**Kick-off: palletizing robot arm for heavy layers**

Integrators who equip drinks, feed and cement plants lift whole pallet layers with gantries. They want a floor-mounted robot arm that does the same work in a smaller cell. We plan 400 a year.

**Work**
- Payload 470 kg with gripper, hung level and centred under the tool face.
- Reach 3,150 mm from the base's turning axis to the tool's axis.
- At 2.5 m from the base's axis, the tool face must work from 0.3 to 2.0 m above the floor.
- Base swing: at least 330° in all, at 75°/s or more. Turning the load: 180° each way, at 150°/s or more.
- Repeatability ±0.2 mm.

**Safety**
- With the power off, the rated load stays up in every pose.
- If control fails at rated load and full speed, swing and lifting motions end on mechanical stops.

**Surroundings**
- Dust and hose water: IP65. 0 to 55 °C, three shifts.
- Mass up to 2,500 kg, for existing floors.

**Interfaces**
- Bedplate: eight M24 bolts at (±490, ±115) and (±115, ±490) mm from the turning axis; two 20 mm pins at (452, −104) and (−452, 104), seen from above with y to the rear.
- Tool: ISO 9409-1-160-11-M12, with a free passage of at least 50 mm for hoses.
- The control cabinet is given: up to six servo drives on a 600 V link, 24 V for brakes and electronics, position data over RS-485.

**Service**
- Any motor can be changed without parting a joint.
- Gear oil is changed with the robot in place.

**Means**
We have machining, grinding, gear cutting, sheet-metal, welding, painting and assembly in house. Regular suppliers cover castings, forgings, pressings, plastics and rubber mouldings, extrusions, heat treatment, drives, hydraulics and electronics.

**Design reasoning**

**What 470 kg at 3.15 m asks**

The payload weighs 4.61 kN. I divide the reach into 500 mm from the turning axis to the shoulder, a 1,300 mm link arm, a 1,050 mm arm and a 300 mm wrist. Stretched out, the payload alone asks 4.61 × 2.65 = 12.2 kN m at the shoulder, 4.61 × 1.35 = 6.2 at the elbow and 1.4 at the wrist. Links and drives raise the first two to about 21 and 8.1 kN m.

The shoulder stands 1,045 mm high. At 2.5 m radius, a tool height of 0.3 m puts the link arm 21° above level with the elbow bent 83°; 2.0 m needs 60° and 54°. Both lie inside the joint ranges.

**Keeping the load level**

The load never tilts, so a forearm roll is of no use. A sixth drive of wrist size weighs about 56 kg, and even at the elbow costs 56 × 9.81 × 1.3 = 0.7 kN m at the shoulder. Levelling rods would save a motor, but add a rocker and several pivots in cement dust, and their play tilts the load. I choose five driven axes: A1 swing, A2 shoulder, A3 elbow, A5 wrist and A6 tool. A4, the roll, is absent. The controller turns A5 against A2 and A3. The summed speed of those two must therefore stay within A5's 110°/s.

**Sharing the shoulder's load**

A 48 N m motor through a ratio of 243 gives 48 × 243 × 0.85 = 9.9 kN m, less than half of 21. Without help, motor and reducer would have to double. A coil spring must store about 59 kN × 0.316 m = 18.6 kJ; at 600 MPa steel wire holds some 145 J/kg, so it needs about 130 kg of wire before any preload.

I use a hydropneumatic cylinder with two 16 kg gas accumulators. Bore 70 and rod 36 leave 2,831 mm². At 195 bar that pulls 55 kN on a 214 mm lever with the link arm level: 11.8 kN m. The gas, compressed by the stroke, raises this to about 13, which leaves A2 about 8 kN m. The crank points at the cylinder's pivot when the link arm is upright, so the help vanishes where the link arm's lean adds no load. Behind upright the pull works against the motor: 40° back with the arm level, A2 needs about 57 × 0.169 − 0.2 = 9.4 kN m, and some 10.5 at 55 °C.

The cylinder is sized for 260 bar, against an estimated 251 bar at 55 °C. The thinnest pressurized wall is 5.5 mm, under the gland thread's relief; it carries 26 × (40.5² + 35²)/(40.5² − 35²) = 179 MPa in S355.

**A swing of more than 330° with a hard stop**

At 84°/s the payload carries ½ × 470 × (3.15 × 1.47)² = 5 kJ, and the whole arm about 7.8 kJ. A fixed post with a 120 mm buffer on each side, plus the column's lug, blocks some 320 mm at 313 mm radius, or 59°. Only about 300° would remain.

A trailing stop solves this. The lug tips a steel bar over a pin, 19° to either side, so the swing reaches ±185°. In a full overrun the buffer should crush by two fifths; the bar then lies on a cast anvil and the lug still overlaps it by 55 mm. A2, A3 and A5 meet their buffers 1.5° to 2° beyond their ranges.

**Iron behind the elbow, aluminium beyond it**

Base, column and link arm are ductile iron; arm and wrist frame are A356. Every extra 100 kg halfway along the arm costs 100 × 9.81 × 1.825 = 1.8 kN m at the shoulder, and iron weighs 2.7 times as much as aluminium.

All five are sand cast. At 400 a year patterns suit hollow shapes that also hold gear oil; weldments would need many formed plates and long oil-tight seams. Casting asks for 1.2° of draft, 4 mm of machining stock and cores for the hollows. Taken as a 392 × 280 mm box with 20 mm walls, the link arm sees only about 8 MPa at 21 kN m, so stiffness sets its size.

Screw heads would crush the aluminium. An M12 head at 70 kN presses 630 MPa on its small ring; steel segments under the A3 screws spread this to 120 MPa. A ring does the same at A5.

**Five drives**

Cycloidal reducers with built-in angular-contact bearings carry the joints, so no slewing ring is needed. The supplier must confirm the A1 unit for about 45 kN m of tilting: 25 from A2's peak, 13 from the counterbalance, and some 6 from the weight hung 0.5 m out.

- A1: ratio 224, 9.1 kN m rated, 25 peak. An inertia of about 7,300 kg m² then gains speed at 3.4 rad/s².
- A3: ratio 252. The reducer limits it to 9 kN m, against 8.1. Twenty M12 screws on a 127 mm radius pass 20 × 70 × 0.15 × 0.127 = 26.7 kN m by friction, against a peak of 22.5. The faces must be degreased.
- A5: 20 × 160 × 0.85 = 2.7 kN m, against 1.4 from the payload plus the wrist's own weight.
- A6: a 42:112 spur pair drives a hollow reducer of ratio 37, rated 1.3 kN m. The motor stands 115.5 mm off the axis, which frees a 60 mm passage.

**Cables, oil and water**

A 1,860 mm cable loop inside a sheet drum takes up the swing. Conduits then follow the link arm and the arm. The flat A3 motor lies inside the arm, and its sockets stand on an outside plate within reach. Each motor has a shaft seal against gear oil. A board at the base reads five resolvers and answers over RS-485. Drum and casting hollows are open, so the cable deck, link arm and arm have drains.

**The smaller pieces**

Sheet covers, brackets and the steel segments under A3's screw heads are laser-cut; bends and rolled curves are kept simple. Pins, rod, piston, gland nut, elbow cover and tool flange are turned, with ground seats where bearings or seals run. Pinions and the A6 gear are hobbed in 16MnCr5 and case hardened, and the pinions' hubs leave room for the hob to run out. The electronics housings are milled. The two counterbalance eyes are cast. Motors, reducers, accumulators, seals, buffers and connectors are bought.

**Assembly and service**

The base is bolted down and takes the trailing stop and the A1 reducer. Column, link arm with counterbalance, arm and wrist follow; then cables, covers and drum. Each motor leaves from its own side: A3's lugs span 274 mm and pass a 278 mm recess. The links must be propped first, since the brake leaves with the motor. For A2's motor the counterbalance's oil must then be let off too: its 13 kN m outpulls the unloaded level arm's 21 − 12.2 = 8.8 and would throw it up. The service manual must ask for both, as a plate screwed on beside that motor does. To change the counterbalance, the link arm is propped and the oil let off.

**Check against the brief**

- Payload: not met yet with the link arm far back. At 20 °C A2 carries up to 9.4 of 9.9 kN m there, too close for estimated weights, and A3 8.1 of 9.0. At 55 °C A2 exceeds its rating from about 25° back, by up to 6%. Before release it needs a stronger motor and reducer, since less gas would leave too little help for the stretched arm; until then the controller must let it pass those poses but dwell there only on its brake.
- Reach: met, 3,150 mm.
- Working heights: met.
- Swing: met, 370° at 84°/s. Tool: met, ±350° at 177°/s.
- Repeatability: to be tested.
- Load held without power: met by calculation. A2's brake holds 120 × 243 = 29 kN m against 21, even with the counterbalance empty; A3's holds 15 against 8.1, A5's 3.5.
- Mechanical stops: to be tested at rated load and speed.
- IP65: to be tested on motors, gear rooms, plugs and converter box; the drum is not sealed.
- 0 to 55 °C: to be tested, above all the pressure when hot. The estimate leaves only 4% below 260 bar; if the test exceeds that, the charge must come down or the cylinder be strengthened.
- Three shifts: not shown. The life of reducers and bearings and the motors' heating must be worked out from the duty cycle.
- Mass: met, 2,150 kg specified. My sum of the pieces is nearer 2.2 t, so the first robot is weighed.
- Bedplate, tool face, passage (60 mm) and cabinet (five drives): met.
- Motor change: met, with the links propped and, for A2, the oil let off.
- Oil change: missed in part. About a quarter of A6's oil stays in its reducer until the head is tipped over. For this the controller needs a drain pose, still to be programmed, gripper off: with the arm sloping 45° down, A5 bends the wrist 75° further, so that it hangs 30° past plumb and the filler hole lets most of the rest out. How much is still to be measured; for a full change the reducer's case must get its own drain. A2, A3 and A5 have their drains near the rims of their oil rooms, in walls 16 mm thick. A2 and A3 drain with the link arm level, A5 with the arm rising 35°. The drains then lie 9 to 23 mm above the bottom, which leaves less than 0.1 l in each room; as near the axis as the fillers, they would lie 40 to 80 mm above it.

Two weak spots remain. The link arm may freeze with one or two voids of 10 to 15 cm³, under its upper pad and in the elbow cap, so the foundry must feed or chill both places, and the first castings are examined there. With the link arm upright, the loaded piston stands only about 4 mm from its cap. The tolerances from pivot to crank pin must be added up first; if they can close that gap, the piston and the rod's end in it must be shortened.

design.py (build123d, millimetres) builds the pieces and their assembly, and ends with product, the parts list, where each made piece names the folder of its shop programs. Part 1 of 5:

FILE: design.py
"""Five-axis palletizing robot: 470 kg payload, 3150 mm reach. Axes A1, A2, A3, A5 and A6."""
import math
from functools import cache
from types import SimpleNamespace as Sizes

from build123d import *


# ---------------------------------------------------------------- axes
SHOULDER_X, SHOULDER_Z = -500, 1045
LINK_LENGTH, ARM_LENGTH, WRIST_LENGTH, FLANGE_DROP = 1300, 1050, 300, 270
A1, A2, A3 = 58, -117.5, 104.5
A1_RANGE, A2_RANGE, A3_RANGE, A6_RANGE = (-185, 185), (-130, 20), (0, 155), (-350, 350)
ARM_RISE = -(A2 + A3)
ARM_RISE_RANGE = (-125, 80)  # slopes of the arm at which A5 keeps the flange level
A2_MASTERED, A3_MASTERED = -90, 90  # with A1 and A6 at 0, and arm and flange level, every gauge pin stands in its notch

# ---------------------------------------------------------------- shop sizes
STOCK, DRAFT = 4, 1.2  # machining stock on the castings, and the draft of what their patterns form
BASE_PARTING, COLUMN_PARTING, LINK_PARTING, ARM_PARTING = 19, 104, 368, 140  # the base is parted at this z, the others at this y, and the wrist frame at y = 0
FIT, PILOT_PLAY = 0.04, 0.1  # play of a small spigot and of a large pilot in their H7 seats
LEAD_IN, EDGE, SHEET_EDGE = 1, 0.5, 0.3  # the chamfer of a fit, that of the cut edges which a hand meets, and that which brushing leaves on a laser-cut blank
PITCH = {3: 0.5, 4: 0.7, 5: 0.8, 6: 1, 8: 1.25, 10: 1.5, 12: 1.75, 16: 2, 18: 1.5, 20: 2.5, 24: 3, 27: 2, 30: 2, 63: 1.5}
CLEAR = {3: 3.4, 4: 4.5, 5: 5.5, 6: 6.6, 8: 9, 10: 11, 12: 13.5, 16: 17.5, 24: 26}

# ---------------------------------------------------------------- drives
# Robot servo motors with short DIN 5480 shaft ends (W32 x 2 x 14 and W24 x 1.5 x 14); the main and wrist motors have IEC 60072 flanges.
# z = 0 is the flange's face, and the shaft points to +z.
MAIN_MOTOR = Sizes(square=192, corner=246, waist=186, length=255, flange=18, spigot=180, circle=215, first_screw=45, screw=12, screw_length=40, shaft=32, shaft_length=30, spline=2,
                   tip_screw=8, tip_screw_length=65, rotor=108, stator=172, stack=135, brake=170, brake_length=60, cover=34, cap=42, sockets=((-30, -192), (30, -200)))
ELBOW_MOTOR = Sizes(round=232, length=125, flange=14, spigot=130, circle=254, first_screw=53, screw=10, screw_length=35, shaft=32, shaft_length=30, spline=2,
                    tip_screw=8, tip_screw_length=65, rotor=152, stator=222, stack=72, stack_from=-24, web=10, brake=132, back_wall=12, outlets=((22, 126, -86), (12, 122, -52)), outlet_reach=20)
WRIST_MOTOR = Sizes(square=150, corner=186, waist=147, length=232, flange=14, spigot=130, circle=165, first_screw=45, screw=10, screw_length=30, shaft=24, shaft_length=26, spline=1.5,
                    tip_screw=6, tip_screw_length=55, rotor=80, stator=136, stack=115, brake=110, brake_length=55, cover=0, cap=40, sockets=((15, -160), (-15, -214)))
SPLINE_TEETH, SPLINE_FROM, CHIP_GROOVE = 14, 12, 3
SHAFT_SEAL_OVER, SHAFT_SEAL_WIDE = 16, 4  # a lip seal in each motor's spigot, so much larger than the shaft, keeps the gear oil from winding and brake
# Angled motor sockets and their plugs.
M23 = Sizes(thread=23, stud=16, body=25, high=26, reach=28, nut=27, plug=62)
M40 = Sizes(thread=40, stud=25, body=42, high=28, reach=38, nut=46, plug=88)
MAIN_MOTOR.plugs, ELBOW_MOTOR.plugs, WRIST_MOTOR.plugs = (M40, M23), (M40, M23), (M23, M23)
# Cycloidal reducers. z = 0 is the carrier's face; the motor's flange lies one wall before it. drain: radius and angle of the drain plug behind the case.
MAIN_GEAR = Sizes(wall=40, carrier=360, circle=316, screw=16, screws=18, screw_length=65, recess=270, length=150, case=430, rim=524, rim_from=45, rim_to=100,
                  rim_circle=480, rim_screw=16, rim_screws=20, rim_screw_length=80, rim_tapped=False, module=2, sun=15, planet=57, pins=59, mesh=(18, 36), drain=(200, 72))
SHOULDER_GEAR = Sizes(**{**vars(MAIN_GEAR), "pins": 64})
ELBOW_GEAR = Sizes(wall=40, carrier=290, circle=254, screw=12, screws=20, screw_length=65, recess=221, length=196, case=360, rim=440, rim_from=30, rim_to=66,
                   rim_circle=414, rim_screw=12, rim_screws=20, rim_screw_length=50, rim_tapped=True, module=2, sun=15, planet=45, pins=84, mesh=(18, 36), drain=(153, -90))
ELBOW_SCREW_ANGLES = (-24, -8, 8, 24, 40)  # four such groups; the motor's lugs stand between them
WRIST_GEAR = Sizes(wall=30, carrier=222, circle=204, screw=8, screws=24, screw_length=50, recess=173, length=108, case=256, rim=300, rim_from=22, rim_to=48,
                   rim_circle=279, rim_screw=10, rim_screws=12, rim_screw_length=45, rim_tapped=False, module=1.5, sun=15, planet=48, pins=50, mesh=(22, 34), drain=(99, 55))
SPIGOT_DEPTH, ECCENTRIC = 6, 1.5
# Steel under the carrier screws of A3 and A5 spreads their force over the aluminium: inside, outside, thickness
CLAMP_SEGMENT, CLAMP_RING, SEGMENT_END = (234, 276, 6), (190, 226, 5), 7
SUN_SHIFT, BACKLASH = 0.3, 0.12
A6_MODULE, A6_PINION, A6_WHEEL, A6_REDUCER_RATIO = 1.5, 42, 112, 37
A6_OFFSET, A6_MOTOR_ANGLE = A6_MODULE * (A6_PINION + A6_WHEEL) / 2, 256
PASSAGE, LINER_D = 60, 70
# The hollow reducer of A6. z = 0 is the carrier's output face, and +z is up.
HAND_GEAR = Sizes(carrier=150, circle=126, screw=10, screws=12, dowel=10, case=190, rim=240, rim_from=-9, rim_to=33, length=78, rim_circle=221, rim_screws=12, sleeve=84, wheel_from=90, wheel_to=104, wheel_circle=100)
FLANGE_D, FLANGE_THICK, FLANGE_CIRCLE, FLANGE_PILOT = 200, 22, 160, 100  # ISO 9409-1-160-11-M12

# ---------------------------------------------------------------- base frame and drum
FOOT_R, FOOT_Z, PAD_REACH, PAD_WIDTH, PAD_Z = 503, 18, 530, 330, 74
ANCHOR_R, ANCHOR_PITCH, ANCHOR_HOLE = 490, 230, 28
SLOT_WIDTH, SLOT_Z = 290, (50, 100)
DECK_Z, KERB_Z, PEDESTAL_R = 146, 194, 248
DRUM_Z, DRUM_R, DRUM_SHEET = (114, 539), (444, 423), 2
DRUM_SCREW_Z = 130
SEAM_GAP, STRAP_ANGLE, STRAP_Z, STRAP_HIGH, STRAP_THICK = 0.1, 4, 465, 70, 6  # the drum's halves slide out under the skirt; half angles at a seam
LAP_STRIP, LAP_Z = (16, 350, 4), 315  # it covers a seam from outside
TOWER_Y, TOWER_WIDTH, TOWER_TOP, SILL_Z = 440, 300, 310, 147  # the connector wall at the back
PANEL_SIZE, PANEL_Z, PANEL_SCREWS = (296, 176, 5), 222, (274, 140)
EARTH_X, X30_X, BOX_X = -136, -85, 38
BOX_SIZE, BOX_ROOM, BOX_SCREWS, GASKET = (160, 124, 62), (150, 96, 52), (140, 110), 2
SHELL_SIZE, SHELL_ROOM = (140, 64, 72), (116, 41, 64)
BOARD_SIZE, BOARD_HOLES, BOARD_STANDOFF = (140, 88, 1.6), (132, 80), 18
RESOLVER_PITCH, RESOLVER_ROW, RESOLVER_THREAD, RESOLVER_MOUTH = 26, 31, 16, 16
PAWL_Y, PAWL_Z, PAWL_LENGTH, PAWL_THICK, PAWL_WIDTH = 268, 210, 356, 70, 56  # the trailing stop of A1
PAWL_TAPER, PAWL_TIP = 255, 23  # from here it thins to its tip, which the cable loop passes
PAWL_HUB, PAWL_BORE, PAWL_SEAT, PAWL_PLAY = 90, 56, (50, 70), 1
PAWL_SWING, PAWL_BOTTOMED, A1_BOTTOMED = 19, 36, 208  # its lean on a buffer and on an anvil, and where the column then stands
A1_LUG_Z, A1_LUG_WIDTH, A1_LUG_R, A1_LUG_FOOT = 458, 38, (276, 350), 572  # the column's lug: its tip, its radii, and the underside of its foot
FEED_PAD_R, FEED_PAD_ANGLE = 220, 38  # two pads inside the pedestal lead from its risers to the roots of the abutments and to the flange
LOCATING_HOLES = [(452, 104), (-452, -104)]  # for the bedplate's two pins
LOOP_R, LOOP_END_R, TROUGH_BEVEL = 360, 373, 20  # the cable loop in the drum, its upper end, which passes outside the trailing stop, and the corners of its trough

# ---------------------------------------------------------------- rotating column
PLATE_R, PLATE_Z, SKIRT_R, SKIRT_Z = 497, (572, 602), 457, 541
WELL_R, WELL_WALL, OPEN_SIDE = 238, 24, 112
BARREL_R, BARREL_FACE, MOTOR_OPENING_R = 308, 120, 186
A2_MOTOR_Y = 40
RIB = 17
EYE_PADS, EYE_PAD_Z, EYE_BOLT_R = ((-232, 405), (158, 445)), 612, 414  # x and reach of the pads that take two M20 eye bolts on the near side
LIFTING_EAR = (-100, 545)  # for an M24 eye bolt, outside counterbalance and link arm; three upright slings from a spreader lift the folded robot
A1_GAUGE_R = 208
SKIRT_PADS, BARREL_BOSS_ANGLE = ((201, 25), (258, 13)), 147  # where each raised field of the skirt begins, and its angle
TAIL_X, TAIL_Y, TAIL_SHEET = 582, 153, 3
PIVOT_X, PIVOT_Z = 435, 865
# Each rib: its middle line in side view (x, z), and its edge in plan (x, y).
TOP_RIB = ([(-420, 1308), (-320, 1262), (-240, 1205), (-165, 1146), (-80, 1086), (20, 1027), (135, 977), (250, 947), (370, 935), (500, 932)],
           [(-420, -55), (-300, -130), (-160, -240), (20, -325), (250, -315), (420, -185), (455, -120)])
MIDDLE_RIB = ([(-300, 1026), (-234, 982), (-164, 932), (-88, 889), (5, 853), (120, 827), (240, 815), (340, 812), (470, 812)],
              [(-300, -80), (-225, -150), (-120, -275), (40, -355), (250, -325), (405, -185), (430, -120)])
LOW_RIB = ([(-445, 856), (-360, 812), (-296, 785), (-217, 758), (-126, 735), (-18, 718), (85, 707), (180, 701), (330, 698)],
           [(-445, -78), (-370, -170), (-250, -300), (-50, -385), (150, -345), (280, -222), (298, -135)])

# ---------------------------------------------------------------- link arm: x runs from A2 to A3, +z is its front
LINK_FACE = A2_MOTOR_Y + MAIN_GEAR.wall + MAIN_GEAR.rim_to
LINK_DISC_R, LINK_HEAD_R, LINK_HEAD_Y, LINK_WALL, TROUGH_Y = 316, 238, 250, 20, 224
# x, inner side, outer side, half width
LINK_ROWS = [(-150, 200, 450, 296), (0, 196, 474, 282), (250, 194, 500, 240), (600, 228, 508, 196), (930, 288, 506, 170), (1130, 290, 502, 184), (1310, 280, 494, 218)]
LINK_POCKETS = [(1038, -90), (1041, 22)]  # they lighten the stop block from inside
CRANK_R = 220  # the counterbalance's lever; it points at the pivot when the link arm is upright
CRANK_ANGLE = math.degrees(math.atan2(SHOULDER_Z - PIVOT_Z, PIVOT_X - SHOULDER_X))
BALANCER_Y, FORK_GAP = 340, 88
CRANK_FOOT_R = 58  # the crank pin's inner boss stands on the floor of the trough and flares into the dome

# ---------------------------------------------------------------- arm: A3 at the origin, A5 on -x
ARM_BACK, ARM_WALL, ELBOW_R, TIP_R, RECESS_D = 222, 20, 252, 166, 278
A3_MOTOR_Y, A5_MOTOR_Y = 228, -10
COVER_THICK = 8
# x, underside, top, near side at the crease, near side at the belly, far side
ARM_ROWS = [(-1120, -160, 136, 62, 50, 186), (-1050, -160, 152, 50, 38, 192), (-860, -108, 188, 42, 18, 196), (-650, -58, 213, 44, 4, 200), (-430, -62, 240, 42, -10, 210),
            (-230, -125, 259, 28, -34, 220), (-80, -235, 266, 6, -62, 222), (60, -240, 260, 2, -66, 222), (170, -240, 240, 22, -34, 222), (262, -240, 215, 70, 34, 222)]
ARM_UNDERSIDE = [(-930, -128), (-790, -82), (-620, -53), (-440, -57), (-270, -106)]

# ---------------------------------------------------------------- wrist frame: A5 at the origin, A6 on -x
WRIST_RING_R, WRIST_WELL_R, WRIST_FACE = 142, 114, -55
HEAD_R, HEAD_Z, A6_MOTOR_Z = 124, (-215, -120), -100
HAND_SEAT = 52  # the A6 reducer's seat is bored so deep, past the floor of the pinion's pocket
# x, near side, far side, underside, top
NECK_ROWS = [(-285, -116, 100, -212, -124), (-230, -108, 66, -210, -108), (-175, -88, 24, -203, -50), (-110, -64, 20, -184, 62), (-50, -54, 20, -161, 110), (10, -52, 20, -138, 120)]

# ---------------------------------------------------------------- counterbalance: z runs from the rear pivot to the rod eye
EYE_D, EYE_THICK, EYE_NECK, EYE_THREAD = 136, 48, 92, 30
PIN_D, PIN_TIP, EYE_BEARING = 50, 33, (80, 40)
CYLINDER_BORE, CYLINDER_D, CYLINDER_Z, CAP_THREAD, GLAND_THREAD = 70, 95, (108, 576), 76, 84
ROD_D, PISTON_LENGTH, PISTON_BACK = 36, 34, 598  # the piston's back lies so far from the rod eye, and clears the cap while the pull bends the column
MANIFOLD_Z, MANIFOLD_BORES, MANIFOLD_END, PRESSURE_GAUGE_X = (488, 544), (90, 86), 180, 118
VESSEL_D, VESSEL_WALL, VESSEL_X, VESSEL_Y, VESSEL_END = 164, 9, 146, -30, 40
GUIDE_Z, GUIDE_NOSE, ROD_BUSH, WIPER = (560, 602), 60, (40, 20), (46, 7)  # the rod guide; outside and length of its bush and its wiper
BELLOWS_D, BELLOWS_FOLDS, BELLOWS_WALL, CUFF_WALL = (43, 82), 14, 0.6, 2.5
VENT_D, VENT_R, VENT_ANGLES = 5, 37, (160, 200)  # the bellows breathes and drains through two sieves at the underside of its first fold
CUFF_D, CUFF_Z = 35, (-EYE_NECK - 13, -EYE_NECK - 4)  # the rod's groove for the bellows' cuff
BACKED_GROOVE, BACK_UP = (5, 2.4), 1.4  # width and depth of the groove for a 3 mm O-ring with a back-up ring, and that ring's thickness

# ---------------------------------------------------------------- stops, clamps and plugs
# Buffer blocks are struck on their end and stand on a cast lug; the width lies along the axis' y
LARGE_BUFFER = Sizes(wide=70, high=190, length=120, plate=10, screws=[(0, 50), (0, -50)])
SHOULDER_BUFFER = Sizes(wide=56, high=110, length=160, plate=6, screws=[(0, 25), (0, -25)])
STOP_BUFFER = Sizes(wide=56, high=44, length=70, plate=6, screws=[(13, 0), (-13, 0)])
OVERRUN = 1.5
PAWL_BUFFER_LEVER, ABUTMENT, ANVIL, ABUTMENT_R = 160, 40, (261, 296), 405  # an anvil lies between these distances from the stop's pin
ABUTMENT_SINK = 22.8  # the screws that pass the abutments are countersunk, 0.2 under the skin
WRIST_BUFFER_D, WRIST_BUFFER_LENGTH = 44, 24
A2_STOP_R, A2_STOP_Y, A2_ABUTMENT, A2_LUG = 322, 151, (346, 358), 64  # the angles of the seats of A2's buffers on the column, and the thickness of the link arm's lugs
LUG_SPAN = 28  # the arm's lug lies between two buffers that stand so many degrees apart
A3_STOP_R, A3_STOP_Y, A3_FOLDED_ANGLE = 268, 260, 145  # where on the link arm the buffer stands when the arm is folded
A5_RIB_R, A5_RIB_ANGLES, A5_OVERRUN = 174, (-30, 17), 2
# A gauge cartridge sits so far from the face that has its V notch; all five are outside the oil
GAUGE_GAP, V_DEPTH, V_ANGLE = 22, 2, 120
A2_NOTCH_AT, A3_NOTCH_AT, A5_NOTCH_AT = (335, 110), (272, 204), (174, 172)  # radius and angle of each notch about its axis
LOOP_CONDUIT_D, CONDUIT_D, HOLDER_HIGH, HOLDER_SCREWS = 66, 48, 42, 90
CLIP_D, LARGE_CLIP_D, CLIP_SCREW = 32, 40, 24
EARTH_LUG = 1  # the ring lug under an earth screw
BRACKET_SHEET, BRACKET_ANGLE, BRACKET_HOLDER = 5, 50, (-45, 64)


# ================================================================ sketches and features
CUT, KEEP = Mode.SUBTRACT, Mode.INTERSECT


def polar(r, angle, centre=(0, 0)):
    return centre[0] + r * math.cos(math.radians(angle)), centre[1] + r * math.sin(math.radians(angle))


def circle_of(d, count, start=0.0, centre=(0, 0)):
    return [polar(d / 2, start + 360 * k / count, centre) for k in range(count)]


def corners_of(w, h, centre=(0, 0)):
    return [(centre[0] + sx * w / 2, centre[1] + sy * h / 2) for sx, sy in ((1, 1), (-1, 1), (-1, -1), (1, -1))]


def facing(normal, origin=(0, 0, 0)):
    """The work plane that looks along an axis. Its x is the piece's x, or the piece's y when it looks along x."""
    return Plane(origin=origin, x_dir=(0, 1, 0) if normal[0] else (1, 0, 0), z_dir=normal)


UP, DOWN, FAR, NEAR, RIGHT, LEFT = (0, 0, 1), (0, 0, -1), (0, 1, 0), (0, -1, 0), (1, 0, 0), (-1, 0, 0)


def outline(points):
    """A closed sketch through (x, y) points; a third number rounds that corner, and a list is a spline through its points."""
    flat = [q for p in points for q in (p if isinstance(p, list) else [p])]
    strokes, k = [], 0
    for p in points:
        if isinstance(p, list):
            strokes.append((Vector(p[0]), Edge.make_spline([Vector(q) for q in p]), Vector(p[-1])))
            k += len(p)
            continue
        here = Vector(p[:2])
        if len(p) > 2 and p[2]:
            a, b = ((Vector(flat[j % len(flat)][:2]) - here).normalized() for j in (k - 1, k + 1))
            half = math.radians(a.get_angle(b)) / 2
            start, end = here + a * (p[2] / math.tan(half)), here + b * (p[2] / math.tan(half))
            strokes.append((start, Edge.make_three_point_arc(start, here + (a + b).normalized() * (p[2] / math.sin(half) - p[2]), end), end))
        else:
            strokes.append((here, None, here))
        k += 1
    edges = []
    for (_, curve, end), (start, _, _) in zip(strokes, strokes[1:] + strokes[:1]):
        edges += [curve] * (curve is not None) + ([Edge.make_line(end, start)] if (end - start).length > 1e-6 else [])
    return Face(Wire(edges))


def oblong(w, h, r=0, centre=(0, 0)):
    return [(*p, r) for p in corners_of(w, h, centre)]


def pad(points, z0, z1, at=Plane.XY, mode=Mode.ADD):
    """Extrudes an outline from z0 to z1 of a work plane."""
    return extrude(at.offset(z0) * outline(points), z1 - z0, dir=at.z_dir, mode=mode)


def slab(points, y0, y1, mode=Mode.ADD):
    """Extrudes a side view (x, z) from y0 to y1."""
    return pad(points, -y1, -y0, Plane.XZ, mode)


def drafted(points, z0, z1, at=Plane.XY, mode=Mode.ADD, angle=DRAFT):
    """Extrudes an outline from z0 to z1 of a work plane, narrowing by the draft."""
    face = outline(points if outline(points).normal_at().Z > 0 else points[::-1])
    block = extrude(face, abs(z1 - z0), taper=angle, mode=Mode.PRIVATE).solid()
    block = at.offset(z0).location * (block if z1 > z0 else block.mirror(Plane.XY))
    return block if mode == Mode.PRIVATE else add(block, mode=mode)


def drafted_slab(points, y0, y1, mode=Mode.ADD):
    return drafted(points, -y0, -y1, Plane.XZ, mode)


def turn(points, at=Plane.XY, mode=Mode.ADD, angle=360):
    """Revolves a half section (r, z) about a work plane's z."""
    return revolve(at.location * (Plane.XZ * outline(points)), Axis(at.origin, at.z_dir), angle, mode=mode)


def boss(d, z0, z1, at=Plane.XY, spots=((0, 0),), mode=Mode.ADD):
    """Extrudes a circle at each spot from z0 to z1."""
    circles = [Face(Wire.make_circle(d / 2, Plane(at.from_local_coords((*p, z0)), at.x_dir, at.z_dir))) for p in spots]
    return extrude(circles, z1 - z0, dir=at.z_dir, mode=mode)


def bore(d, z0, z1, at=Plane.XY, spots=((0, 0),)):
    return boss(d, z0, z1, at, spots, CUT)


def ring(inner, outer, z0, z1, at=Plane.XY, mode=Mode.ADD):
    return turn([(inner / 2, z0), (outer / 2, z0), (outer / 2, z1), (inner / 2, z1)], at, mode)


def groove(r, z0, z1, depth):
    return [(r, z0), (r - depth, z0), (r - depth, z1), (r, z1)]


def ring_groove(r, z, cord):
    """The groove of an O-ring that seals on its outside."""
    wide, depth = {3: (3.4, 2.5), 4: (4.5, 3.3)}[cord]
    return groove(r, z - wide / 2, z + wide / 2, depth)


def backed_groove(r, z):
    """The groove of an O-ring and its back-up ring."""
    wide, depth = BACKED_GROOVE
    return groove(r, z - wide / 2, z + wide / 2, depth)


def in_backed_groove(z, dry):
    """The places of the O-ring and of the back-up ring; dry: 1 if the oil presses toward +z."""
    return Pos(0, 0, z - dry * BACK_UP / 2), Pos(0, 0, z + dry * (BACKED_GROOVE[0] - BACK_UP) / 2 - BACK_UP / 2)


def hexagon(across_flats):
    return circle_of(across_flats / math.cos(math.pi / 6), 6)


def evened(rows, count=14):
    """Rows at even steps, on curves that pass through the given ones and never overshoot them."""
    rates = [[(v - u) / (b[0] - a[0]) for u, v in zip(a, b)] for a, b in zip(rows, rows[1:])]
    slopes = [rates[0], *([2 * p * q / (p + q) if p * q > 0 else 0 for p, q in zip(a, b)] for a, b in zip(rates, rates[1:])), rates[-1]]
    out = []
    for i in range(count):
        x = rows[0][0] + (rows[-1][0] - rows[0][0]) * i / (count - 1)
        k = max(j for j in range(len(rows) - 1) if rows[j][0] <= x)
        h = rows[k + 1][0] - rows[k][0]
        t = (x - rows[k][0]) / h
        out.append([(1 + 2 * t) * (1 - t) ** 2 * a + t * (1 - t) ** 2 * h * p + t * t * (3 - 2 * t) * b + t * t * (t - 1) * h * q
                    for a, b, p, q in zip(rows[k], rows[k + 1], slopes[k], slopes[k + 1])])
    return out


def section(x, curves):
    """A section across x. Each curve lists its start and its control points (y, z), and ends where the next one starts."""
    ends = [c[0] for c in curves[1:] + curves[:1]]
    return Wire([Edge.make_bezier(*((x, *p) for p in (*c, e))) for c, e in zip(curves, ends)])


def lofted(shape_of, rows, **sizes):
    return Solid.make_loft([section(r[0], shape_of(*r[1:], **sizes)) for r in rows])


# Machined features. Each lies on a work plane that looks at the tool; the programs are written from the same lists.
CENTRE = ((0, 0),)


def seat(at, d, high, hole=0, cast=0, spots=CENTRE, fit=False):
    """A round floor on the plane, cut from so high above it. hole: what is already open in the floor; cast: what is open above its stock; fit: an H7 wall with a lead-in."""
    return Sizes(kind="seat", at=at, d=d, high=high, hole=hole, cast=cast, spots=spots, fit=fit)


def land(at, w, h):
    """A raised pad that is faced down to the plane."""
    return Sizes(kind="land", at=at, w=w, h=h, high=STOCK + 1, spots=CENTRE)


def spot(at, d, high, spots=CENTRE):
    """A spot face or counterbore with its floor on the plane."""
    return Sizes(kind="spot", at=at, d=d, high=high, spots=spots)


def drilled(at, d, depth, spots=CENTRE, fit=False, through=True):
    """fit: reamed H7, with a lead-in."""
    return Sizes(kind="drilled", at=at, d=d, depth=depth, spots=spots, fit=fit, through=through)


def tapped(at, d, depth, spots=CENTRE, through=False, pitch=None):
    pitch = pitch or PITCH[d]
    return Sizes(kind="tapped", at=at, d=d, depth=depth, spots=spots, through=through, pitch=pitch, core=round(d - pitch, 2), drill=depth + 2.5 * pitch)


def v_notch(at, length, depth=V_DEPTH, angle=V_ANGLE, name="mastering notch"):
    """A notch along the plane's x, right across its face."""
    return Sizes(kind="notch", at=at, length=length, depth=depth, angle=angle, name=name, spots=CENTRE)


def countersunk(at, d, spots=CENTRE, sink=None):
    """The seat of a countersunk head, so wide; or only the broken mouth of a hole that stays open."""
    return Sizes(kind="countersunk", at=at, d=d, sink=sink or d + 2 * EDGE, spots=spots)


def broken_mouth(at, d, spots=CENTRE):
    """The broken edge of a spot face, in the plane of the skin."""
    return Sizes(kind="mouth", at=at, d=d, sink=d + 2 * EDGE, spots=spots)


def broken_rim(at, shape, root=0):
    """The broken edge of a faced pad. shape: its outline or its diameter; root: how far under the plane the pad has that size and begins its draft."""
    wire = outline(shape if outline(shape).normal_at().Z > 0 else shape[::-1]).outer_wire() if isinstance(shape, list) else Wire.make_circle(shape / 2)
    return Sizes(kind="rim", at=at, wire=grown(wire, -root * math.tan(math.radians(DRAFT))) if root else wire, spots=CENTRE)


def grown(wire, by):
    if len(wire.edges()) == 1:
        circle = wire.edges()[0]
        return Wire.make_circle(circle.radius + by, Plane(circle.arc_center))
    return wire.offset_2d(by, Kind.ARC)


def machine(features):
    """Cuts the features from the part that is being built."""
    tools = []
    for f in features:
        if f.kind == "land":
            tools.append(Solid.extrude(f.at * outline(oblong(f.w + 8, f.h + 8)), f.at.z_dir * f.high))
            continue
        if f.kind == "notch":
            half = (f.depth + 0.5) * math.tan(math.radians(f.angle / 2))
            tools.append(f.at.location * Solid.extrude(Plane.YZ.offset(-f.length / 2) * outline([(-half, 0.5), (0, -f.depth), (half, 0.5)]), (f.length, 0, 0)))
            continue
        if f.kind == "rim":
            foot, high = Face(grown(f.wire, EDGE)), 2 * EDGE + 0.5
            tools.append(f.at.offset(-2 * EDGE).location * (Solid.extrude(Face(grown(f.wire, 2 * EDGE)), (0, 0, high)) - Solid.extrude_taper(foot, (0, 0, high + 0.5), 45)))
            continue
        r = f.d / 2
        if f.kind == "tapped":
            steps = [(r, 0.5), (r, -f.depth - 1)] if f.through else [(r, 0.5), (r, -f.depth), (f.core / 2, -f.depth), (f.core / 2, -f.drill)]
        elif f.kind == "drilled":
            steps = [*([(r + LEAD_IN + 0.5, 0.5), (r, -LEAD_IN)] if f.fit else [(r, 0.5)]), (r, -f.depth - f.through)]
        elif f.kind == "seat" and f.fit:
            steps = [(r + LEAD_IN + 0.5, f.high + 0.5), (r, f.high - LEAD_IN), (r, 0)]
        elif f.kind in ("countersunk", "mouth"):
            steps = [(f.sink / 2 + 0.5, 0.5), (r - EDGE, r - EDGE - f.sink / 2)]
        else:
            steps = [(r, f.high), (r, 0)]
        tool = Solid.revolve(Plane.XZ * outline([(0, steps[0][1]), *steps, (0, steps[-1][1])]), 360, Axis.Z)
        tools += [f.at.location * Pos(*p) * tool for p in f.spots]
    add(tools, mode=CUT)


def flipped(at):
    """The same plane, seen from its other side."""
    return Plane(at.origin, at.x_dir, -at.z_dir)


def spun(at, angle):
    return Plane(at.location * Rot(0, 0, angle))


def pair(pitch):
    return [(0, pitch / 2), (0, -pitch / 2)]


def carrier_spots(gear):
    if gear is ELBOW_GEAR:
        return [polar(gear.circle / 2, quarter + a) for quarter in (0, 90, 180, 270) for a in ELBOW_SCREW_ANGLES]
    return circle_of(gear.circle, gear.screws, 180 / gear.screws)


def rim_spots(gear):
    return circle_of(gear.rim_circle, gear.rim_screws, 180 / gear.rim_screws)


def motor_spots(motor):
    return circle_of(motor.circle, 4, motor.first_screw)


def dowel_size(gear):
    return 12 if gear.screw > 8 else 6


def drive_seats(at, motor, gear, floor):
    """The wall between a motor and its reducer: both faces, the screws, the dowel, and both pilots, which are bored in one set-up from the reducer's side."""
    back, hole = flipped(at.offset(-gear.wall)), motor.spigot - 2 * STOCK
    return [seat(at, gear.carrier, SPIGOT_DEPTH, hole, gear.carrier - 20, fit=True),
            drilled(at, CLEAR[gear.screw], gear.wall + STOCK, carrier_spots(gear)),
            drilled(at, dowel_size(gear), 16, [(gear.circle / 2, 0)], fit=True, through=False),
            seat(back, floor, STOCK + 0.5, hole),
            seat(at.offset(-gear.wall - 1), motor.spigot, gear.wall + 1, hole, hole, fit=True),
            tapped(back, motor.screw, motor.screw_length - motor.flange + 3, [(x, -y) for x, y in motor_spots(motor)])]


def case_seats(at, gear, floor):
    """The face and the pilot that take a reducer's case."""
    face, hole = flipped(at.offset(gear.rim_to)), gear.case - 2 * STOCK
    depth = gear.rim_screw_length - (gear.rim_to - gear.rim_from) + 4
    return [seat(face, floor, STOCK + 0.5, hole), seat(face.offset(-30), gear.case, 30, hole, hole, fit=True),
            drilled(face, CLEAR[gear.rim_screw], 28, rim_spots(gear)) if gear.rim_tapped else tapped(face, gear.rim_screw, depth, rim_spots(gear))]


def oil_pan(at, gear):
    """The cored room round a reducer's case, with stock on its pilot."""
    r, z = gear.case / 2, gear.rim_to
    turn([(0, z - 20), (r - STOCK, z - 20), (r - STOCK, z + 20), (r + 2, z + 28), (r + 2, gear.length + 2), (r - 2, gear.length + 6), (0, gear.length + 6)], at, CUT)


def plug_spots(gear):
    """The drain near the rim of the oil room, and the filler on the other side."""
    return [polar(*gear.drain), polar(0.36 * gear.carrier, -math.copysign(55, gear.drain[1]))]


def pan_ports(at, gear):
    """Two oil plugs in the back of an oil pan."""
    face = at.offset(gear.length + 22)
    return [spot(face, 28, 3, plug_spots(gear)), broken_mouth(face.offset(2), 28, plug_spots(gear)), tapped(face, 18, 16, plug_spots(gear), True)]


def beside_buffer(r, angle, way, centre=(0, 0), size=STOP_BUFFER, more=0):
    """A point (x, z) in the plane of one end of a buffer that lies across the radius at this angle, or so much beyond it."""
    return polar(way * (size.length / 2 + more), angle + 90, polar(r, angle, centre))


def buffer_seat(r, angle, way, y, centre=(0, 0), size=STOP_BUFFER):
    """The seat of that buffer; way: 1 if it is struck from the larger angles."""
    (x, z), (dx, dz) = beside_buffer(r, angle, -way, centre, size), polar(way, angle + 90)
    return Plane((x, y, z), FAR, (dx, 0, dz))


def radial(r, angle, y, centre=(0, 0)):
    """A plane that looks to the near side, with its x along the radius."""
    (x, z), (dx, dz) = polar(r, angle, centre), polar(1, angle)
    return Plane((x, y, z), (dx, 0, dz), NEAR)


def stop_lug(r, angle, y0, y1, centre=(0, 0), root=0):
    """A cast lug whose flanks lie flat against the buffers; root: how much further it reaches toward the axis."""
    inner, outer = r - STOP_BUFFER.high / 2 - root, r + STOP_BUFFER.high / 2
    slab([(*beside_buffer(at, angle - way * LUG_SPAN / 2, way, centre), 3) for at, way in ((inner, 1), (outer, 1), (outer, -1), (inner, -1))], y0, y1)


# ================================================================ work planes, each in the frame of its link
SIDE = facing(FAR)
QUARTERS = [Plane.XY.rotated((0, 0, a)) for a in (0, 90, 180, 270)]
# base frame
A1_DRIVE = facing(DOWN, (0, 0, PLATE_Z[1] - MAIN_GEAR.wall))
PEDESTAL_Z = A1_DRIVE.origin.Z - MAIN_GEAR.rim_to
ANCHORS = corners_of(2 * ANCHOR_R, ANCHOR_PITCH) + corners_of(ANCHOR_PITCH, 2 * ANCHOR_R)
PAN_Z = A1_DRIVE.origin.Z - MAIN_GEAR.length - 6
DRAIN = facing(NEAR, (0, -268, PAN_Z + 8))  # behind the drum's front half
PANEL = facing(FAR, (0, TOWER_Y, PANEL_Z))
PAWL = facing(FAR, (0, PAWL_Y, PAWL_Z))
PAWL_LEANING = [spun(PAWL, side * PAWL_SWING) for side in (1, -1)]
A1_BUFFERS = [Plane(at.from_local_coords((side * (PAWL_WIDTH / 2 + LARGE_BUFFER.length), -PAWL_BUFFER_LEVER, (PAWL_THICK + PAWL_PLAY) / 2)), FAR, -side * at.x_dir) for at, side in zip(PAWL_LEANING, (1, -1))]
ABUTMENT_BACKS = [flipped(at.offset(-ABUTMENT)) for at in A1_BUFFERS]
FEED_PADS = [polar(FEED_PAD_R, a) for a in (FEED_PAD_ANGLE, 180 - FEED_PAD_ANGLE)]
CASE_DOWEL = [(MAIN_GEAR.rim_circle / 2, 0)]
DECK_HOLDER = spun(facing(UP, (*polar(LOOP_R - 22, 29), DECK_Z + 4)), 29 - 90)
# rotating column
SHOULDER = facing(FAR, (SHOULDER_X, 0, SHOULDER_Z))
A2_DRIVE_Y = A2_MOTOR_Y + MAIN_GEAR.wall
A2_WARNING = Plane((SHOULDER_X - 220, -32, SHOULDER_Z), (0, 0.1, 1), (-0.1, -1, 0.1))  # on the floor of the dish round the motor opening
WARNING_PLATE, WARNING_SCREWS = (90, 50, 1.5), [(38, 0), (-38, 0)]
PIVOT = facing(FAR, (PIVOT_X, 0, PIVOT_Z))
PIVOT_FACE = PIVOT.offset(BALANCER_Y - EYE_BEARING[1])
TAIL_FACE, TAIL_END = flipped(PIVOT.offset(-TAIL_Y)), facing(RIGHT, (TAIL_X, 0, sum(PLATE_Z) / 2))
TAIL_SCREWS = [(y, 0) for y in (-20, 120)]
LOOP_HOLDER = spun(facing(DOWN, (*polar(LOOP_END_R, -55), PLATE_Z[0] - 4)), -35)
TAIL_HOLDER = facing(RIGHT, (368, 176, PLATE_Z[1] + 66))
RIM_HOLDER = spun(facing(UP, (40, 432, PLATE_Z[1] + 4)), 180)
WELL_CLIP = spun(facing(UP, (215, 152, PLATE_Z[1] + 22)), 180)
COLUMN_EARTH = facing(UP, (100, 462, PLATE_Z[1] - 2))
A1_FILLER, A1_GAUGE = facing(UP, (118, 0, PLATE_Z[1])), facing(UP, (0, A1_GAUGE_R, PLATE_Z[1] - 30))
A2_CENTRE = SHOULDER_X, SHOULDER_Z
A2_HALF_BUFFER = math.degrees(math.atan2(SHOULDER_BUFFER.length / 2, A2_STOP_R))
A2_BUFFER_ANGLES = [(angle + way * A2_HALF_BUFFER, way) for angle, way in zip(A2_ABUTMENT[::-1], (1, -1))]
A2_BUFFERS = [buffer_seat(A2_STOP_R, angle, way, A2_STOP_Y, A2_CENTRE, SHOULDER_BUFFER) for angle, way in A2_BUFFER_ANGLES]
A2_STOP_RADII, A2_LUG_Y = [A2_STOP_R + side * SHOULDER_BUFFER.high / 2 for side in (-1, 1)], BARREL_FACE + 4
A2_GAUGE = radial(A2_NOTCH_AT[0], A2_NOTCH_AT[1] + 180 + A2_MASTERED, A2_LUG_Y - GAUGE_GAP, A2_CENTRE)
EYE_BOLTS = [(x, -math.sqrt(EYE_BOLT_R ** 2 - x ** 2)) for x, _ in EYE_PADS]
# link arm
LINK_HEAD = facing(FAR, (LINK_LENGTH, 0, 0))
A3_DRIVE_Y = A3_MOTOR_Y + ELBOW_GEAR.wall
A2_CASE, A3_CASE = spun(SIDE.offset(A2_DRIVE_Y), 198), LINK_HEAD.offset(A3_DRIVE_Y)
CRANK_X, CRANK_Z = polar(CRANK_R, 270 - CRANK_ANGLE)
CRANK = facing(FAR, (CRANK_X, 0, CRANK_Z))
CRANK_FACE = CRANK.offset(BALANCER_Y - EYE_BEARING[1] / 2)
HORN_Y, HORN_BORE, HORN_SCREWS, PIN_HOLE_Y = 434, 64, circle_of(84, 4, 45), 280
DOME_Y, CAP_Y = A2_DRIVE_Y + MAIN_GEAR.length + 24, A3_DRIVE_Y + ELBOW_GEAR.length + 24
DOME_HOLDER = facing(FAR, (10, DOME_Y + 4, -30))
LINK_EARTH = facing(FAR, (-40, DOME_Y + 10, 60))
CAP_BRACKET = spun(facing(FAR, (1170, CAP_Y + 4, -5)), -20)
A2_LUG_ANGLES = [(angle + way * OVERRUN - 180 - limit, way) for (angle, way), limit in zip(A2_BUFFER_ANGLES, A2_RANGE)]  # where each buffer lies when its lug meets it
A3_BLOCK_Y = 234
A2_NOTCH, A3_NOTCH = radial(*A2_NOTCH_AT, A2_LUG_Y), radial(*A3_NOTCH_AT, A3_BLOCK_Y - 2, (LINK_LENGTH, 0))
LINK_PADS = [facing(FAR, (215, 507, 0)), facing(FAR, (975, 512, 0))]  # for the user's own cable holders
LINK_LABEL = Plane((433, 503, 68), (1, 0.02, 0), (-0.02, 1, 0.08))
# arm
ARM_LABEL, LABEL_PAD = spun(Plane((-555, 4, 52), (1, -0.06, 0), (-0.06, -1, 0.15)), 5), oblong(262, 60, 10)
ARM_TIP = facing(FAR, (-ARM_LENGTH, 0, 0))
A5_DRIVE_Y = A5_MOTOR_Y + WRIST_GEAR.wall
A3_DRIVE, A5_CASE = SIDE.offset(A3_DRIVE_Y), ARM_TIP.offset(A5_DRIVE_Y)
A3_RIM = A3_DRIVE_Y + SPIGOT_DEPTH
COVER = facing(NEAR, (0, A3_MOTOR_Y - ELBOW_MOTOR.length, 0))
COVER_SCREWS = circle_of(210, 3, 60)
A3_LUG_ANGLE = A3_FOLDED_ANGLE + 180 - A3_RANGE[1] - OVERRUN - LUG_SPAN / 2
A3_BUFFERS = [buffer_seat(A3_STOP_R, A3_LUG_ANGLE + way * LUG_SPAN / 2, way, A3_STOP_Y) for way in (1, -1)]
ARM_EYE_BOLT = facing(UP, (-250, ARM_PARTING - 2, 284))
A3_GAUGE = radial(A3_NOTCH_AT[0], A3_NOTCH_AT[1] + 180 - A3_MASTERED, A3_NOTCH.origin.Y - GAUGE_GAP)
A5_NOTCH = radial(*A5_NOTCH_AT, 30, (-ARM_LENGTH, 0))
SOCKET_PAD, HAND_HOLE = facing(FAR, (-600, 208, 20)), (130, 76)  # the leads of the A3 motor end in sockets on a plate outside the arm
SOCKET_PLATE, SOCKET_PLATE_SCREWS, PLATE_SOCKETS = (160, 104, 6), corners_of(142, 86), ((-38, -6), (44, 20))
SOCKET_LAND, A5_NOTCH_BOSS = oblong(SOCKET_PLATE[0] + 6, SOCKET_PLATE[1] + 6, 13), [(-18, -18, 4), (13, -13, 10), (13, 13, 10), (-18, 18, 4)]
ARM_BRACKET = spun(facing(FAR, (-316, ARM_BACK + 4, 122)), 15)
ARM_CLIPS = [spun(facing(FAR, (-600, 210, 124)), 172), spun(facing(FAR, (-850, 202, 40)), 172)]
A5_BUFFERS = [Plane((polar(A5_RIB_R, a)[0] - ARM_LENGTH, 2, polar(A5_RIB_R, a)[1]), FAR, (polar(1, a + turn_by)[0], 0, polar(1, a + turn_by)[1])) for a, turn_by in zip(A5_RIB_ANGLES, (-90, 90))]
# wrist frame
A5_DRIVE = spun(SIDE.offset(A5_DRIVE_Y), -112)
A5_GAUGE = radial(*A5_NOTCH_AT, A5_NOTCH.origin.Y - GAUGE_GAP)
A6_AXIS = facing(UP, (-WRIST_LENGTH, 0, 0))
A6_DRIVE = A6_AXIS.offset(FLANGE_THICK - FLANGE_DROP)
A6_MOTOR = facing(DOWN, (*polar(A6_OFFSET, A6_MOTOR_ANGLE, (-WRIST_LENGTH, 0)), A6_MOTOR_Z))
HEAD_TOP = A6_AXIS.offset(HEAD_Z[1] - 2)
A6_FILLER = [polar(70, 150)]
A6_DRAIN = facing(FAR, (-WRIST_LENGTH, HEAD_R - 6, HEAD_Z[0] + HAND_SEAT))  # sunk into the head's far side, just above the reducer's case
A6_GAUGE = facing(RIGHT, (FLANGE_D / 2 + GAUGE_GAP, 0, -6))  # in the frame of the A6 reducer; it reads the notch in the flange's rim
NECK_PAD, NECK_PAD_SCREWS = facing(NEAR, (-212, -109, -151)), [(9, 0), (-9, 0)]  # for the user's hose clip
NECK_SCREW = facing(DOWN, (-135, -20, -188))  # it blanks a thread for the same purpose
WRIST_CLIP = spun(facing(UP, (-214, 62, -76)), -90)


def drum_radius(z):
    """The drum's outside at a height."""
    return DRUM_R[0] + (DRUM_R[1] - DRUM_R[0]) * (z - DRUM_Z[0]) / (DRUM_Z[1] - DRUM_Z[0])


DRUM_LEAN = math.atan2(DRUM_R[0] - DRUM_R[1], DRUM_Z[1] - DRUM_Z[0])


def on_drum(angle, z):
    return Plane((*polar(drum_radius(z), angle), z), (*polar(1, angle + 90), 0), (*polar(math.cos(DRUM_LEAN), angle), math.sin(DRUM_LEAN)))


# Angle and height of each screw: the rear half's first.
SEAM_SCREW_ANGLES = [seam + side * (90 - STRAP_ANGLE / 2) + 90 for seam in (0, 180) for side in (-1, 1)]
DRUM_SCREWS = [(a, DRUM_SCREW_Z) for a in sorted([*SEAM_SCREW_ANGLES, 64, 116, 270])]
STRAP_SCREWS = [(a, STRAP_Z + dz) for a in SEAM_SCREW_ANGLES for dz in (-20, 20)]


def buffer_holes(seats, size):
    return [tapped(at, 8, 17, size.screws) for at in seats]


def earth_seats(at):
    return [spot(at, 22, STOCK + 0.5), tapped(at, 8, 17)]


HOLDER_PAD, BRACKET_PAD, USER_PAD = oblong(42, HOLDER_SCREWS + 26, 12), oblong(80, 36, 12), oblong(84, 130, 10)


def holder_pad(at, stock=STOCK):
    drafted(HOLDER_PAD, -14, stock, at)


def holder_seats(at, depth=15, high=STOCK + 0.5):
    return [seat(at, 120, high), tapped(at, 8, depth, pair(HOLDER_SCREWS))]


def beside(at, x, y):
    """The same plane with its origin at this point."""
    return Plane(at.location * Pos(x, y))


def clip_seats(at):
    return [seat(at, 62, STOCK + 0.5, spots=[(0, -10)]), tapped(at, 6, 12, [(0, -CLIP_SCREW)])]


BRACKET_SCREWS = [(25, 0), (-25, 0)]


def bracket_seats(at):
    return [seat(at, 92, STOCK + 0.5), tapped(at, 8, 13, BRACKET_SCREWS)]


# ================================================================ base frame
def beside_pawl(along, across, lean=PAWL_SWING):
    """A point (x, z) so far along the leaning stop from its pin, and so far behind its flank."""
    return polar(PAWL_WIDTH / 2 + across, -lean, polar(along, 90 - lean, (0, PAWL_Z)))

@cache
def base_casting():
    pan, ledge = PAN_Z - 18, DRUM_Z[0]
    inside = [drum_radius(z) - DRUM_SHEET - 0.4 for z in (ledge, KERB_Z)]
    half = PAD_WIDTH / 2
    seated, back, foot_of_buffer = LARGE_BUFFER.length, LARGE_BUFFER.length + ABUTMENT, PAWL_BUFFER_LEVER - LARGE_BUFFER.high / 2
    crush = math.radians(PAWL_BOTTOMED - PAWL_SWING)
    anvil = [beside_pawl((along + PAWL_WIDTH / 2 * math.sin(crush)) / math.cos(crush), 0, PAWL_BOTTOMED) for along in ANVIL]
    abutment = [beside_pawl(foot_of_buffer, seated), beside_pawl(ANVIL[0], seated), *anvil, (*beside_pawl(ANVIL[1], back), 20), (*beside_pawl(foot_of_buffer, back), 12)]
    tie = [beside_pawl(ANVIL[1] - 4, seated - 20), beside_pawl(ANVIL[0] + 4, seated + 20), beside_pawl(foot_of_buffer + 4, seated + 20)]
    with BuildPart() as abutments:  # of the A1 buffers, each with an anvil for the stop, and the wall that ties them together
        for side in (1, -1):
            slab([(side * x, *rest) for x, *rest in abutment], 90, PAWL_Y + PAWL_THICK + PAWL_PLAY)
        slab(tie + [(-x, z) for x, z in tie[::-1]], PAWL_Y - 29, PAWL_Y - 7)
        flank = [(200, 80), polar(ABUTMENT_R, 46), polar(ABUTMENT_R, 58)]
        pad(flank + [(-x, y) for x, y in flank[::-1]], 0, PEDESTAL_Z, mode=KEEP)
        pad([(100, 330), (215, 400), (215, PEDESTAL_Z), (100, PEDESTAL_Z)], -ABUTMENT_R, ABUTMENT_R, facing(RIGHT), CUT)  # no feather edge where they lean away from the pedestal
        bore(2 * PEDESTAL_R - 16, 0, PEDESTAL_Z)
    with BuildPart() as base:
        turn([(430, BASE_PARTING), (570, BASE_PARTING), (570, 68), (508, 79, 40), (452, ledge - 3), (430, ledge - 3)])  # the four anchor pads
        drafted([(*polar(math.hypot(x, y), math.degrees(math.atan2(y, x)) + a), r) for a in (0, 90, 180, 270) for x, y, r in ((PAD_REACH, -half, 10), (PAD_REACH, half, 10), (half, half, 10))], FOOT_Z, 200, mode=KEEP)
        # foot ring, cable deck with its kerb, and pedestal
        turn([(400, FOOT_Z - 4), (FOOT_R - 0.5, FOOT_Z - 6), (FOOT_R, BASE_PARTING), (FOOT_R - 1, 32, 10), (472, 48, 30), (452, ledge, 5), (inside[0], ledge), (inside[1], KERB_Z), (426, KERB_Z), (425, DECK_Z + TROUGH_BEVEL),
              (425 - TROUGH_BEVEL, DECK_Z), (PEDESTAL_R + 5 + TROUGH_BEVEL, DECK_Z), (PEDESTAL_R + 5, DECK_Z + TROUGH_BEVEL), (PEDESTAL_R, PEDESTAL_Z - 56), (263, PEDESTAL_Z - 40), (262, PEDESTAL_Z + STOCK), (0, PEDESTAL_Z + STOCK),
              (0, pan - 5), (30, pan - 5), (120, pan), (PEDESTAL_R - 30, pan), (PEDESTAL_R - 20, pan - 10), (PEDESTAL_R - 14, FOOT_Z + 2), (PEDESTAL_R + 4, FOOT_Z + 2), (PEDESTAL_R + 6, DECK_Z - 16, 10), (416, DECK_Z - 16, 10),
              (440, FOOT_Z + 10, 10), (400, FOOT_Z + 8)])
        with BuildPart(mode=Mode.PRIVATE) as foot:
            drafted(oblong(90, 290, 12, (473, 0)), FOOT_Z + 4, -STOCK)
            for y in (-ANCHOR_PITCH / 2, ANCHOR_PITCH / 2):
                slab([(215, FOOT_Z + 3), (440, FOOT_Z + 3), (408, DECK_Z - 8), (215, DECK_Z - 8)], y - 9, y + 9)
        with BuildPart(mode=Mode.PRIVATE) as hollow:  # each pad is cored between its anchor holes
            slab([(405, 30), (446, 30), (446, -10), (512, -10), (510, 58, 10), (430, 106), (405, 106)], -82, 82)
            for y in (-ANCHOR_PITCH / 2 - 25, ANCHOR_PITCH / 2 + 25):
                slab([(380, 30), (462, 30, 8), (460, 78, 10), (425, 102), (380, 102)], y - 14, y + 14)
        add([side.location * foot.part for side in QUARTERS])
        add([side.location * hollow.part for side in QUARTERS], mode=CUT)
        slot = pad(oblong(SLOT_WIDTH, SLOT_Z[1] - SLOT_Z[0], 8, (0, sum(SLOT_Z) / 2)), 385, 520, facing(RIGHT), Mode.PRIVATE)
        add([side.location * Rot(0, 0, 45) * slot for side in QUARTERS], mode=CUT)
        slab(oblong(TOWER_WIDTH, TOWER_TOP - ledge + 8, 6, (0, (TOWER_TOP + ledge - 8) / 2)), 404, TOWER_Y + STOCK)
        slab(oblong(244, 200, 6, (0, SILL_Z + 100)), TOWER_Y - 70, TOWER_Y + 10, CUT)  # open at the top, so that the tools reach the stop pin's seat; the panel roofs it
        add(abutments.part)
        for p in FEED_PADS:
            turn([(0, FOOT_Z), (33, FOOT_Z), (26, pan + 12), (0, pan + 12)], facing(UP, (*p, 0)))
        boss(PAWL_HUB, -PAWL_SEAT[1] - 12, STOCK, PAWL)
        bore(PAWL_SEAT[0] - 2 * STOCK, -PAWL_SEAT[1] - 14, STOCK + 2, PAWL)  # cored right through, which also lets the pin be driven out
        boss(38, -36, 2, DRAIN)
        holder_pad(DECK_HOLDER, 0)
        oil_pan(A1_DRIVE, MAIN_GEAR)
    return base.part


BASE_CUTS = [*(land(facing(DOWN, (*polar(473, a), 0)), *size) for a, size in zip((0, 90, 180, 270), ((92, 292), (292, 92)) * 2)),
             spot(DRAIN, 26, 3), tapped(DRAIN, 18, 16), drilled(DRAIN, 14, 62),
             *case_seats(A1_DRIVE, MAIN_GEAR, 544), drilled(facing(UP, (0, 0, PEDESTAL_Z)), dowel_size(MAIN_GEAR), 16, CASE_DOWEL, fit=True, through=False),
             drilled(facing(DOWN), 20, 20, LOCATING_HOLES, fit=True, through=False), drilled(facing(DOWN), ANCHOR_HOLE, PAD_Z, ANCHORS),  # in one jig
             seat(facing(UP, (0, 0, PAD_Z)), 54, 34, spots=ANCHORS),
             tapped(DECK_HOLDER, 8, 20, pair(HOLDER_SCREWS), True),
             land(PANEL, TOWER_WIDTH, 176), tapped(PANEL, 6, 14, corners_of(*PANEL_SCREWS)), tapped(PANEL, 8, 14, [(EARTH_X, 0)]),
             seat(PAWL, PAWL_HUB + 6, STOCK + 0.5, 40), seat(PAWL.offset(-PAWL_SEAT[1]), *PAWL_SEAT, 40, fit=True),
             *(f for at in ABUTMENT_BACKS for f in (drilled(at, CLEAR[10], ABUTMENT, LARGE_BUFFER.screws), countersunk(at, CLEAR[10], LARGE_BUFFER.screws, ABUTMENT_SINK)))]
BASE_JIG = [tapped(on_drum(*p).offset(-DRUM_SHEET), 8, 17) for p in DRUM_SCREWS]
DECK_DRAINS = drilled(facing(UP, (0, 0, DECK_Z)), 9, 16, [polar(295, a) for a in (10, 90, 170, 225, 270, 315)])


def make_base_frame():
    with BuildPart() as base:
        add(base_casting())
        machine([*BASE_CUTS, *BASE_JIG, DECK_DRAINS])
    return base.part


# ================================================================ rotating column
def column_rib(line, edge, back):
    """A rib that sweeps down from the shoulder housing and round the well; it thickens from its edge by the draft."""
    def side_view(y):
        halves = [RIB / 2 + (y - min(evened(edge, 40), key=lambda p: abs(p[0] - x))[1]) * math.tan(math.radians(DRAFT)) for x, _ in line]
        across = [math.degrees(math.atan2(b[1] - a[1], b[0] - a[0])) + 90 for a, b in zip(line[:1] + line, line[1:] + line[-1:])]
        return Plane.XZ.offset(-y) * outline([[polar(side * half, angle, p) for half, angle, p in zip(halves, across, line)][::side] for side in (1, -1)])

    with BuildPart() as rib:
        loft([side_view(y) for y in (-400, 200)], ruled=True)
        pad([[(edge[0][0] + 6, edge[0][1]), *edge[1:]], (edge[-1][0] + 5, back), (edge[0][0] + 2, back)], 600, 1400, mode=KEEP)
        fillet([e for e in rib.edges() if e.length > 500 and e.center().Y < -200], 5)
    return rib.part
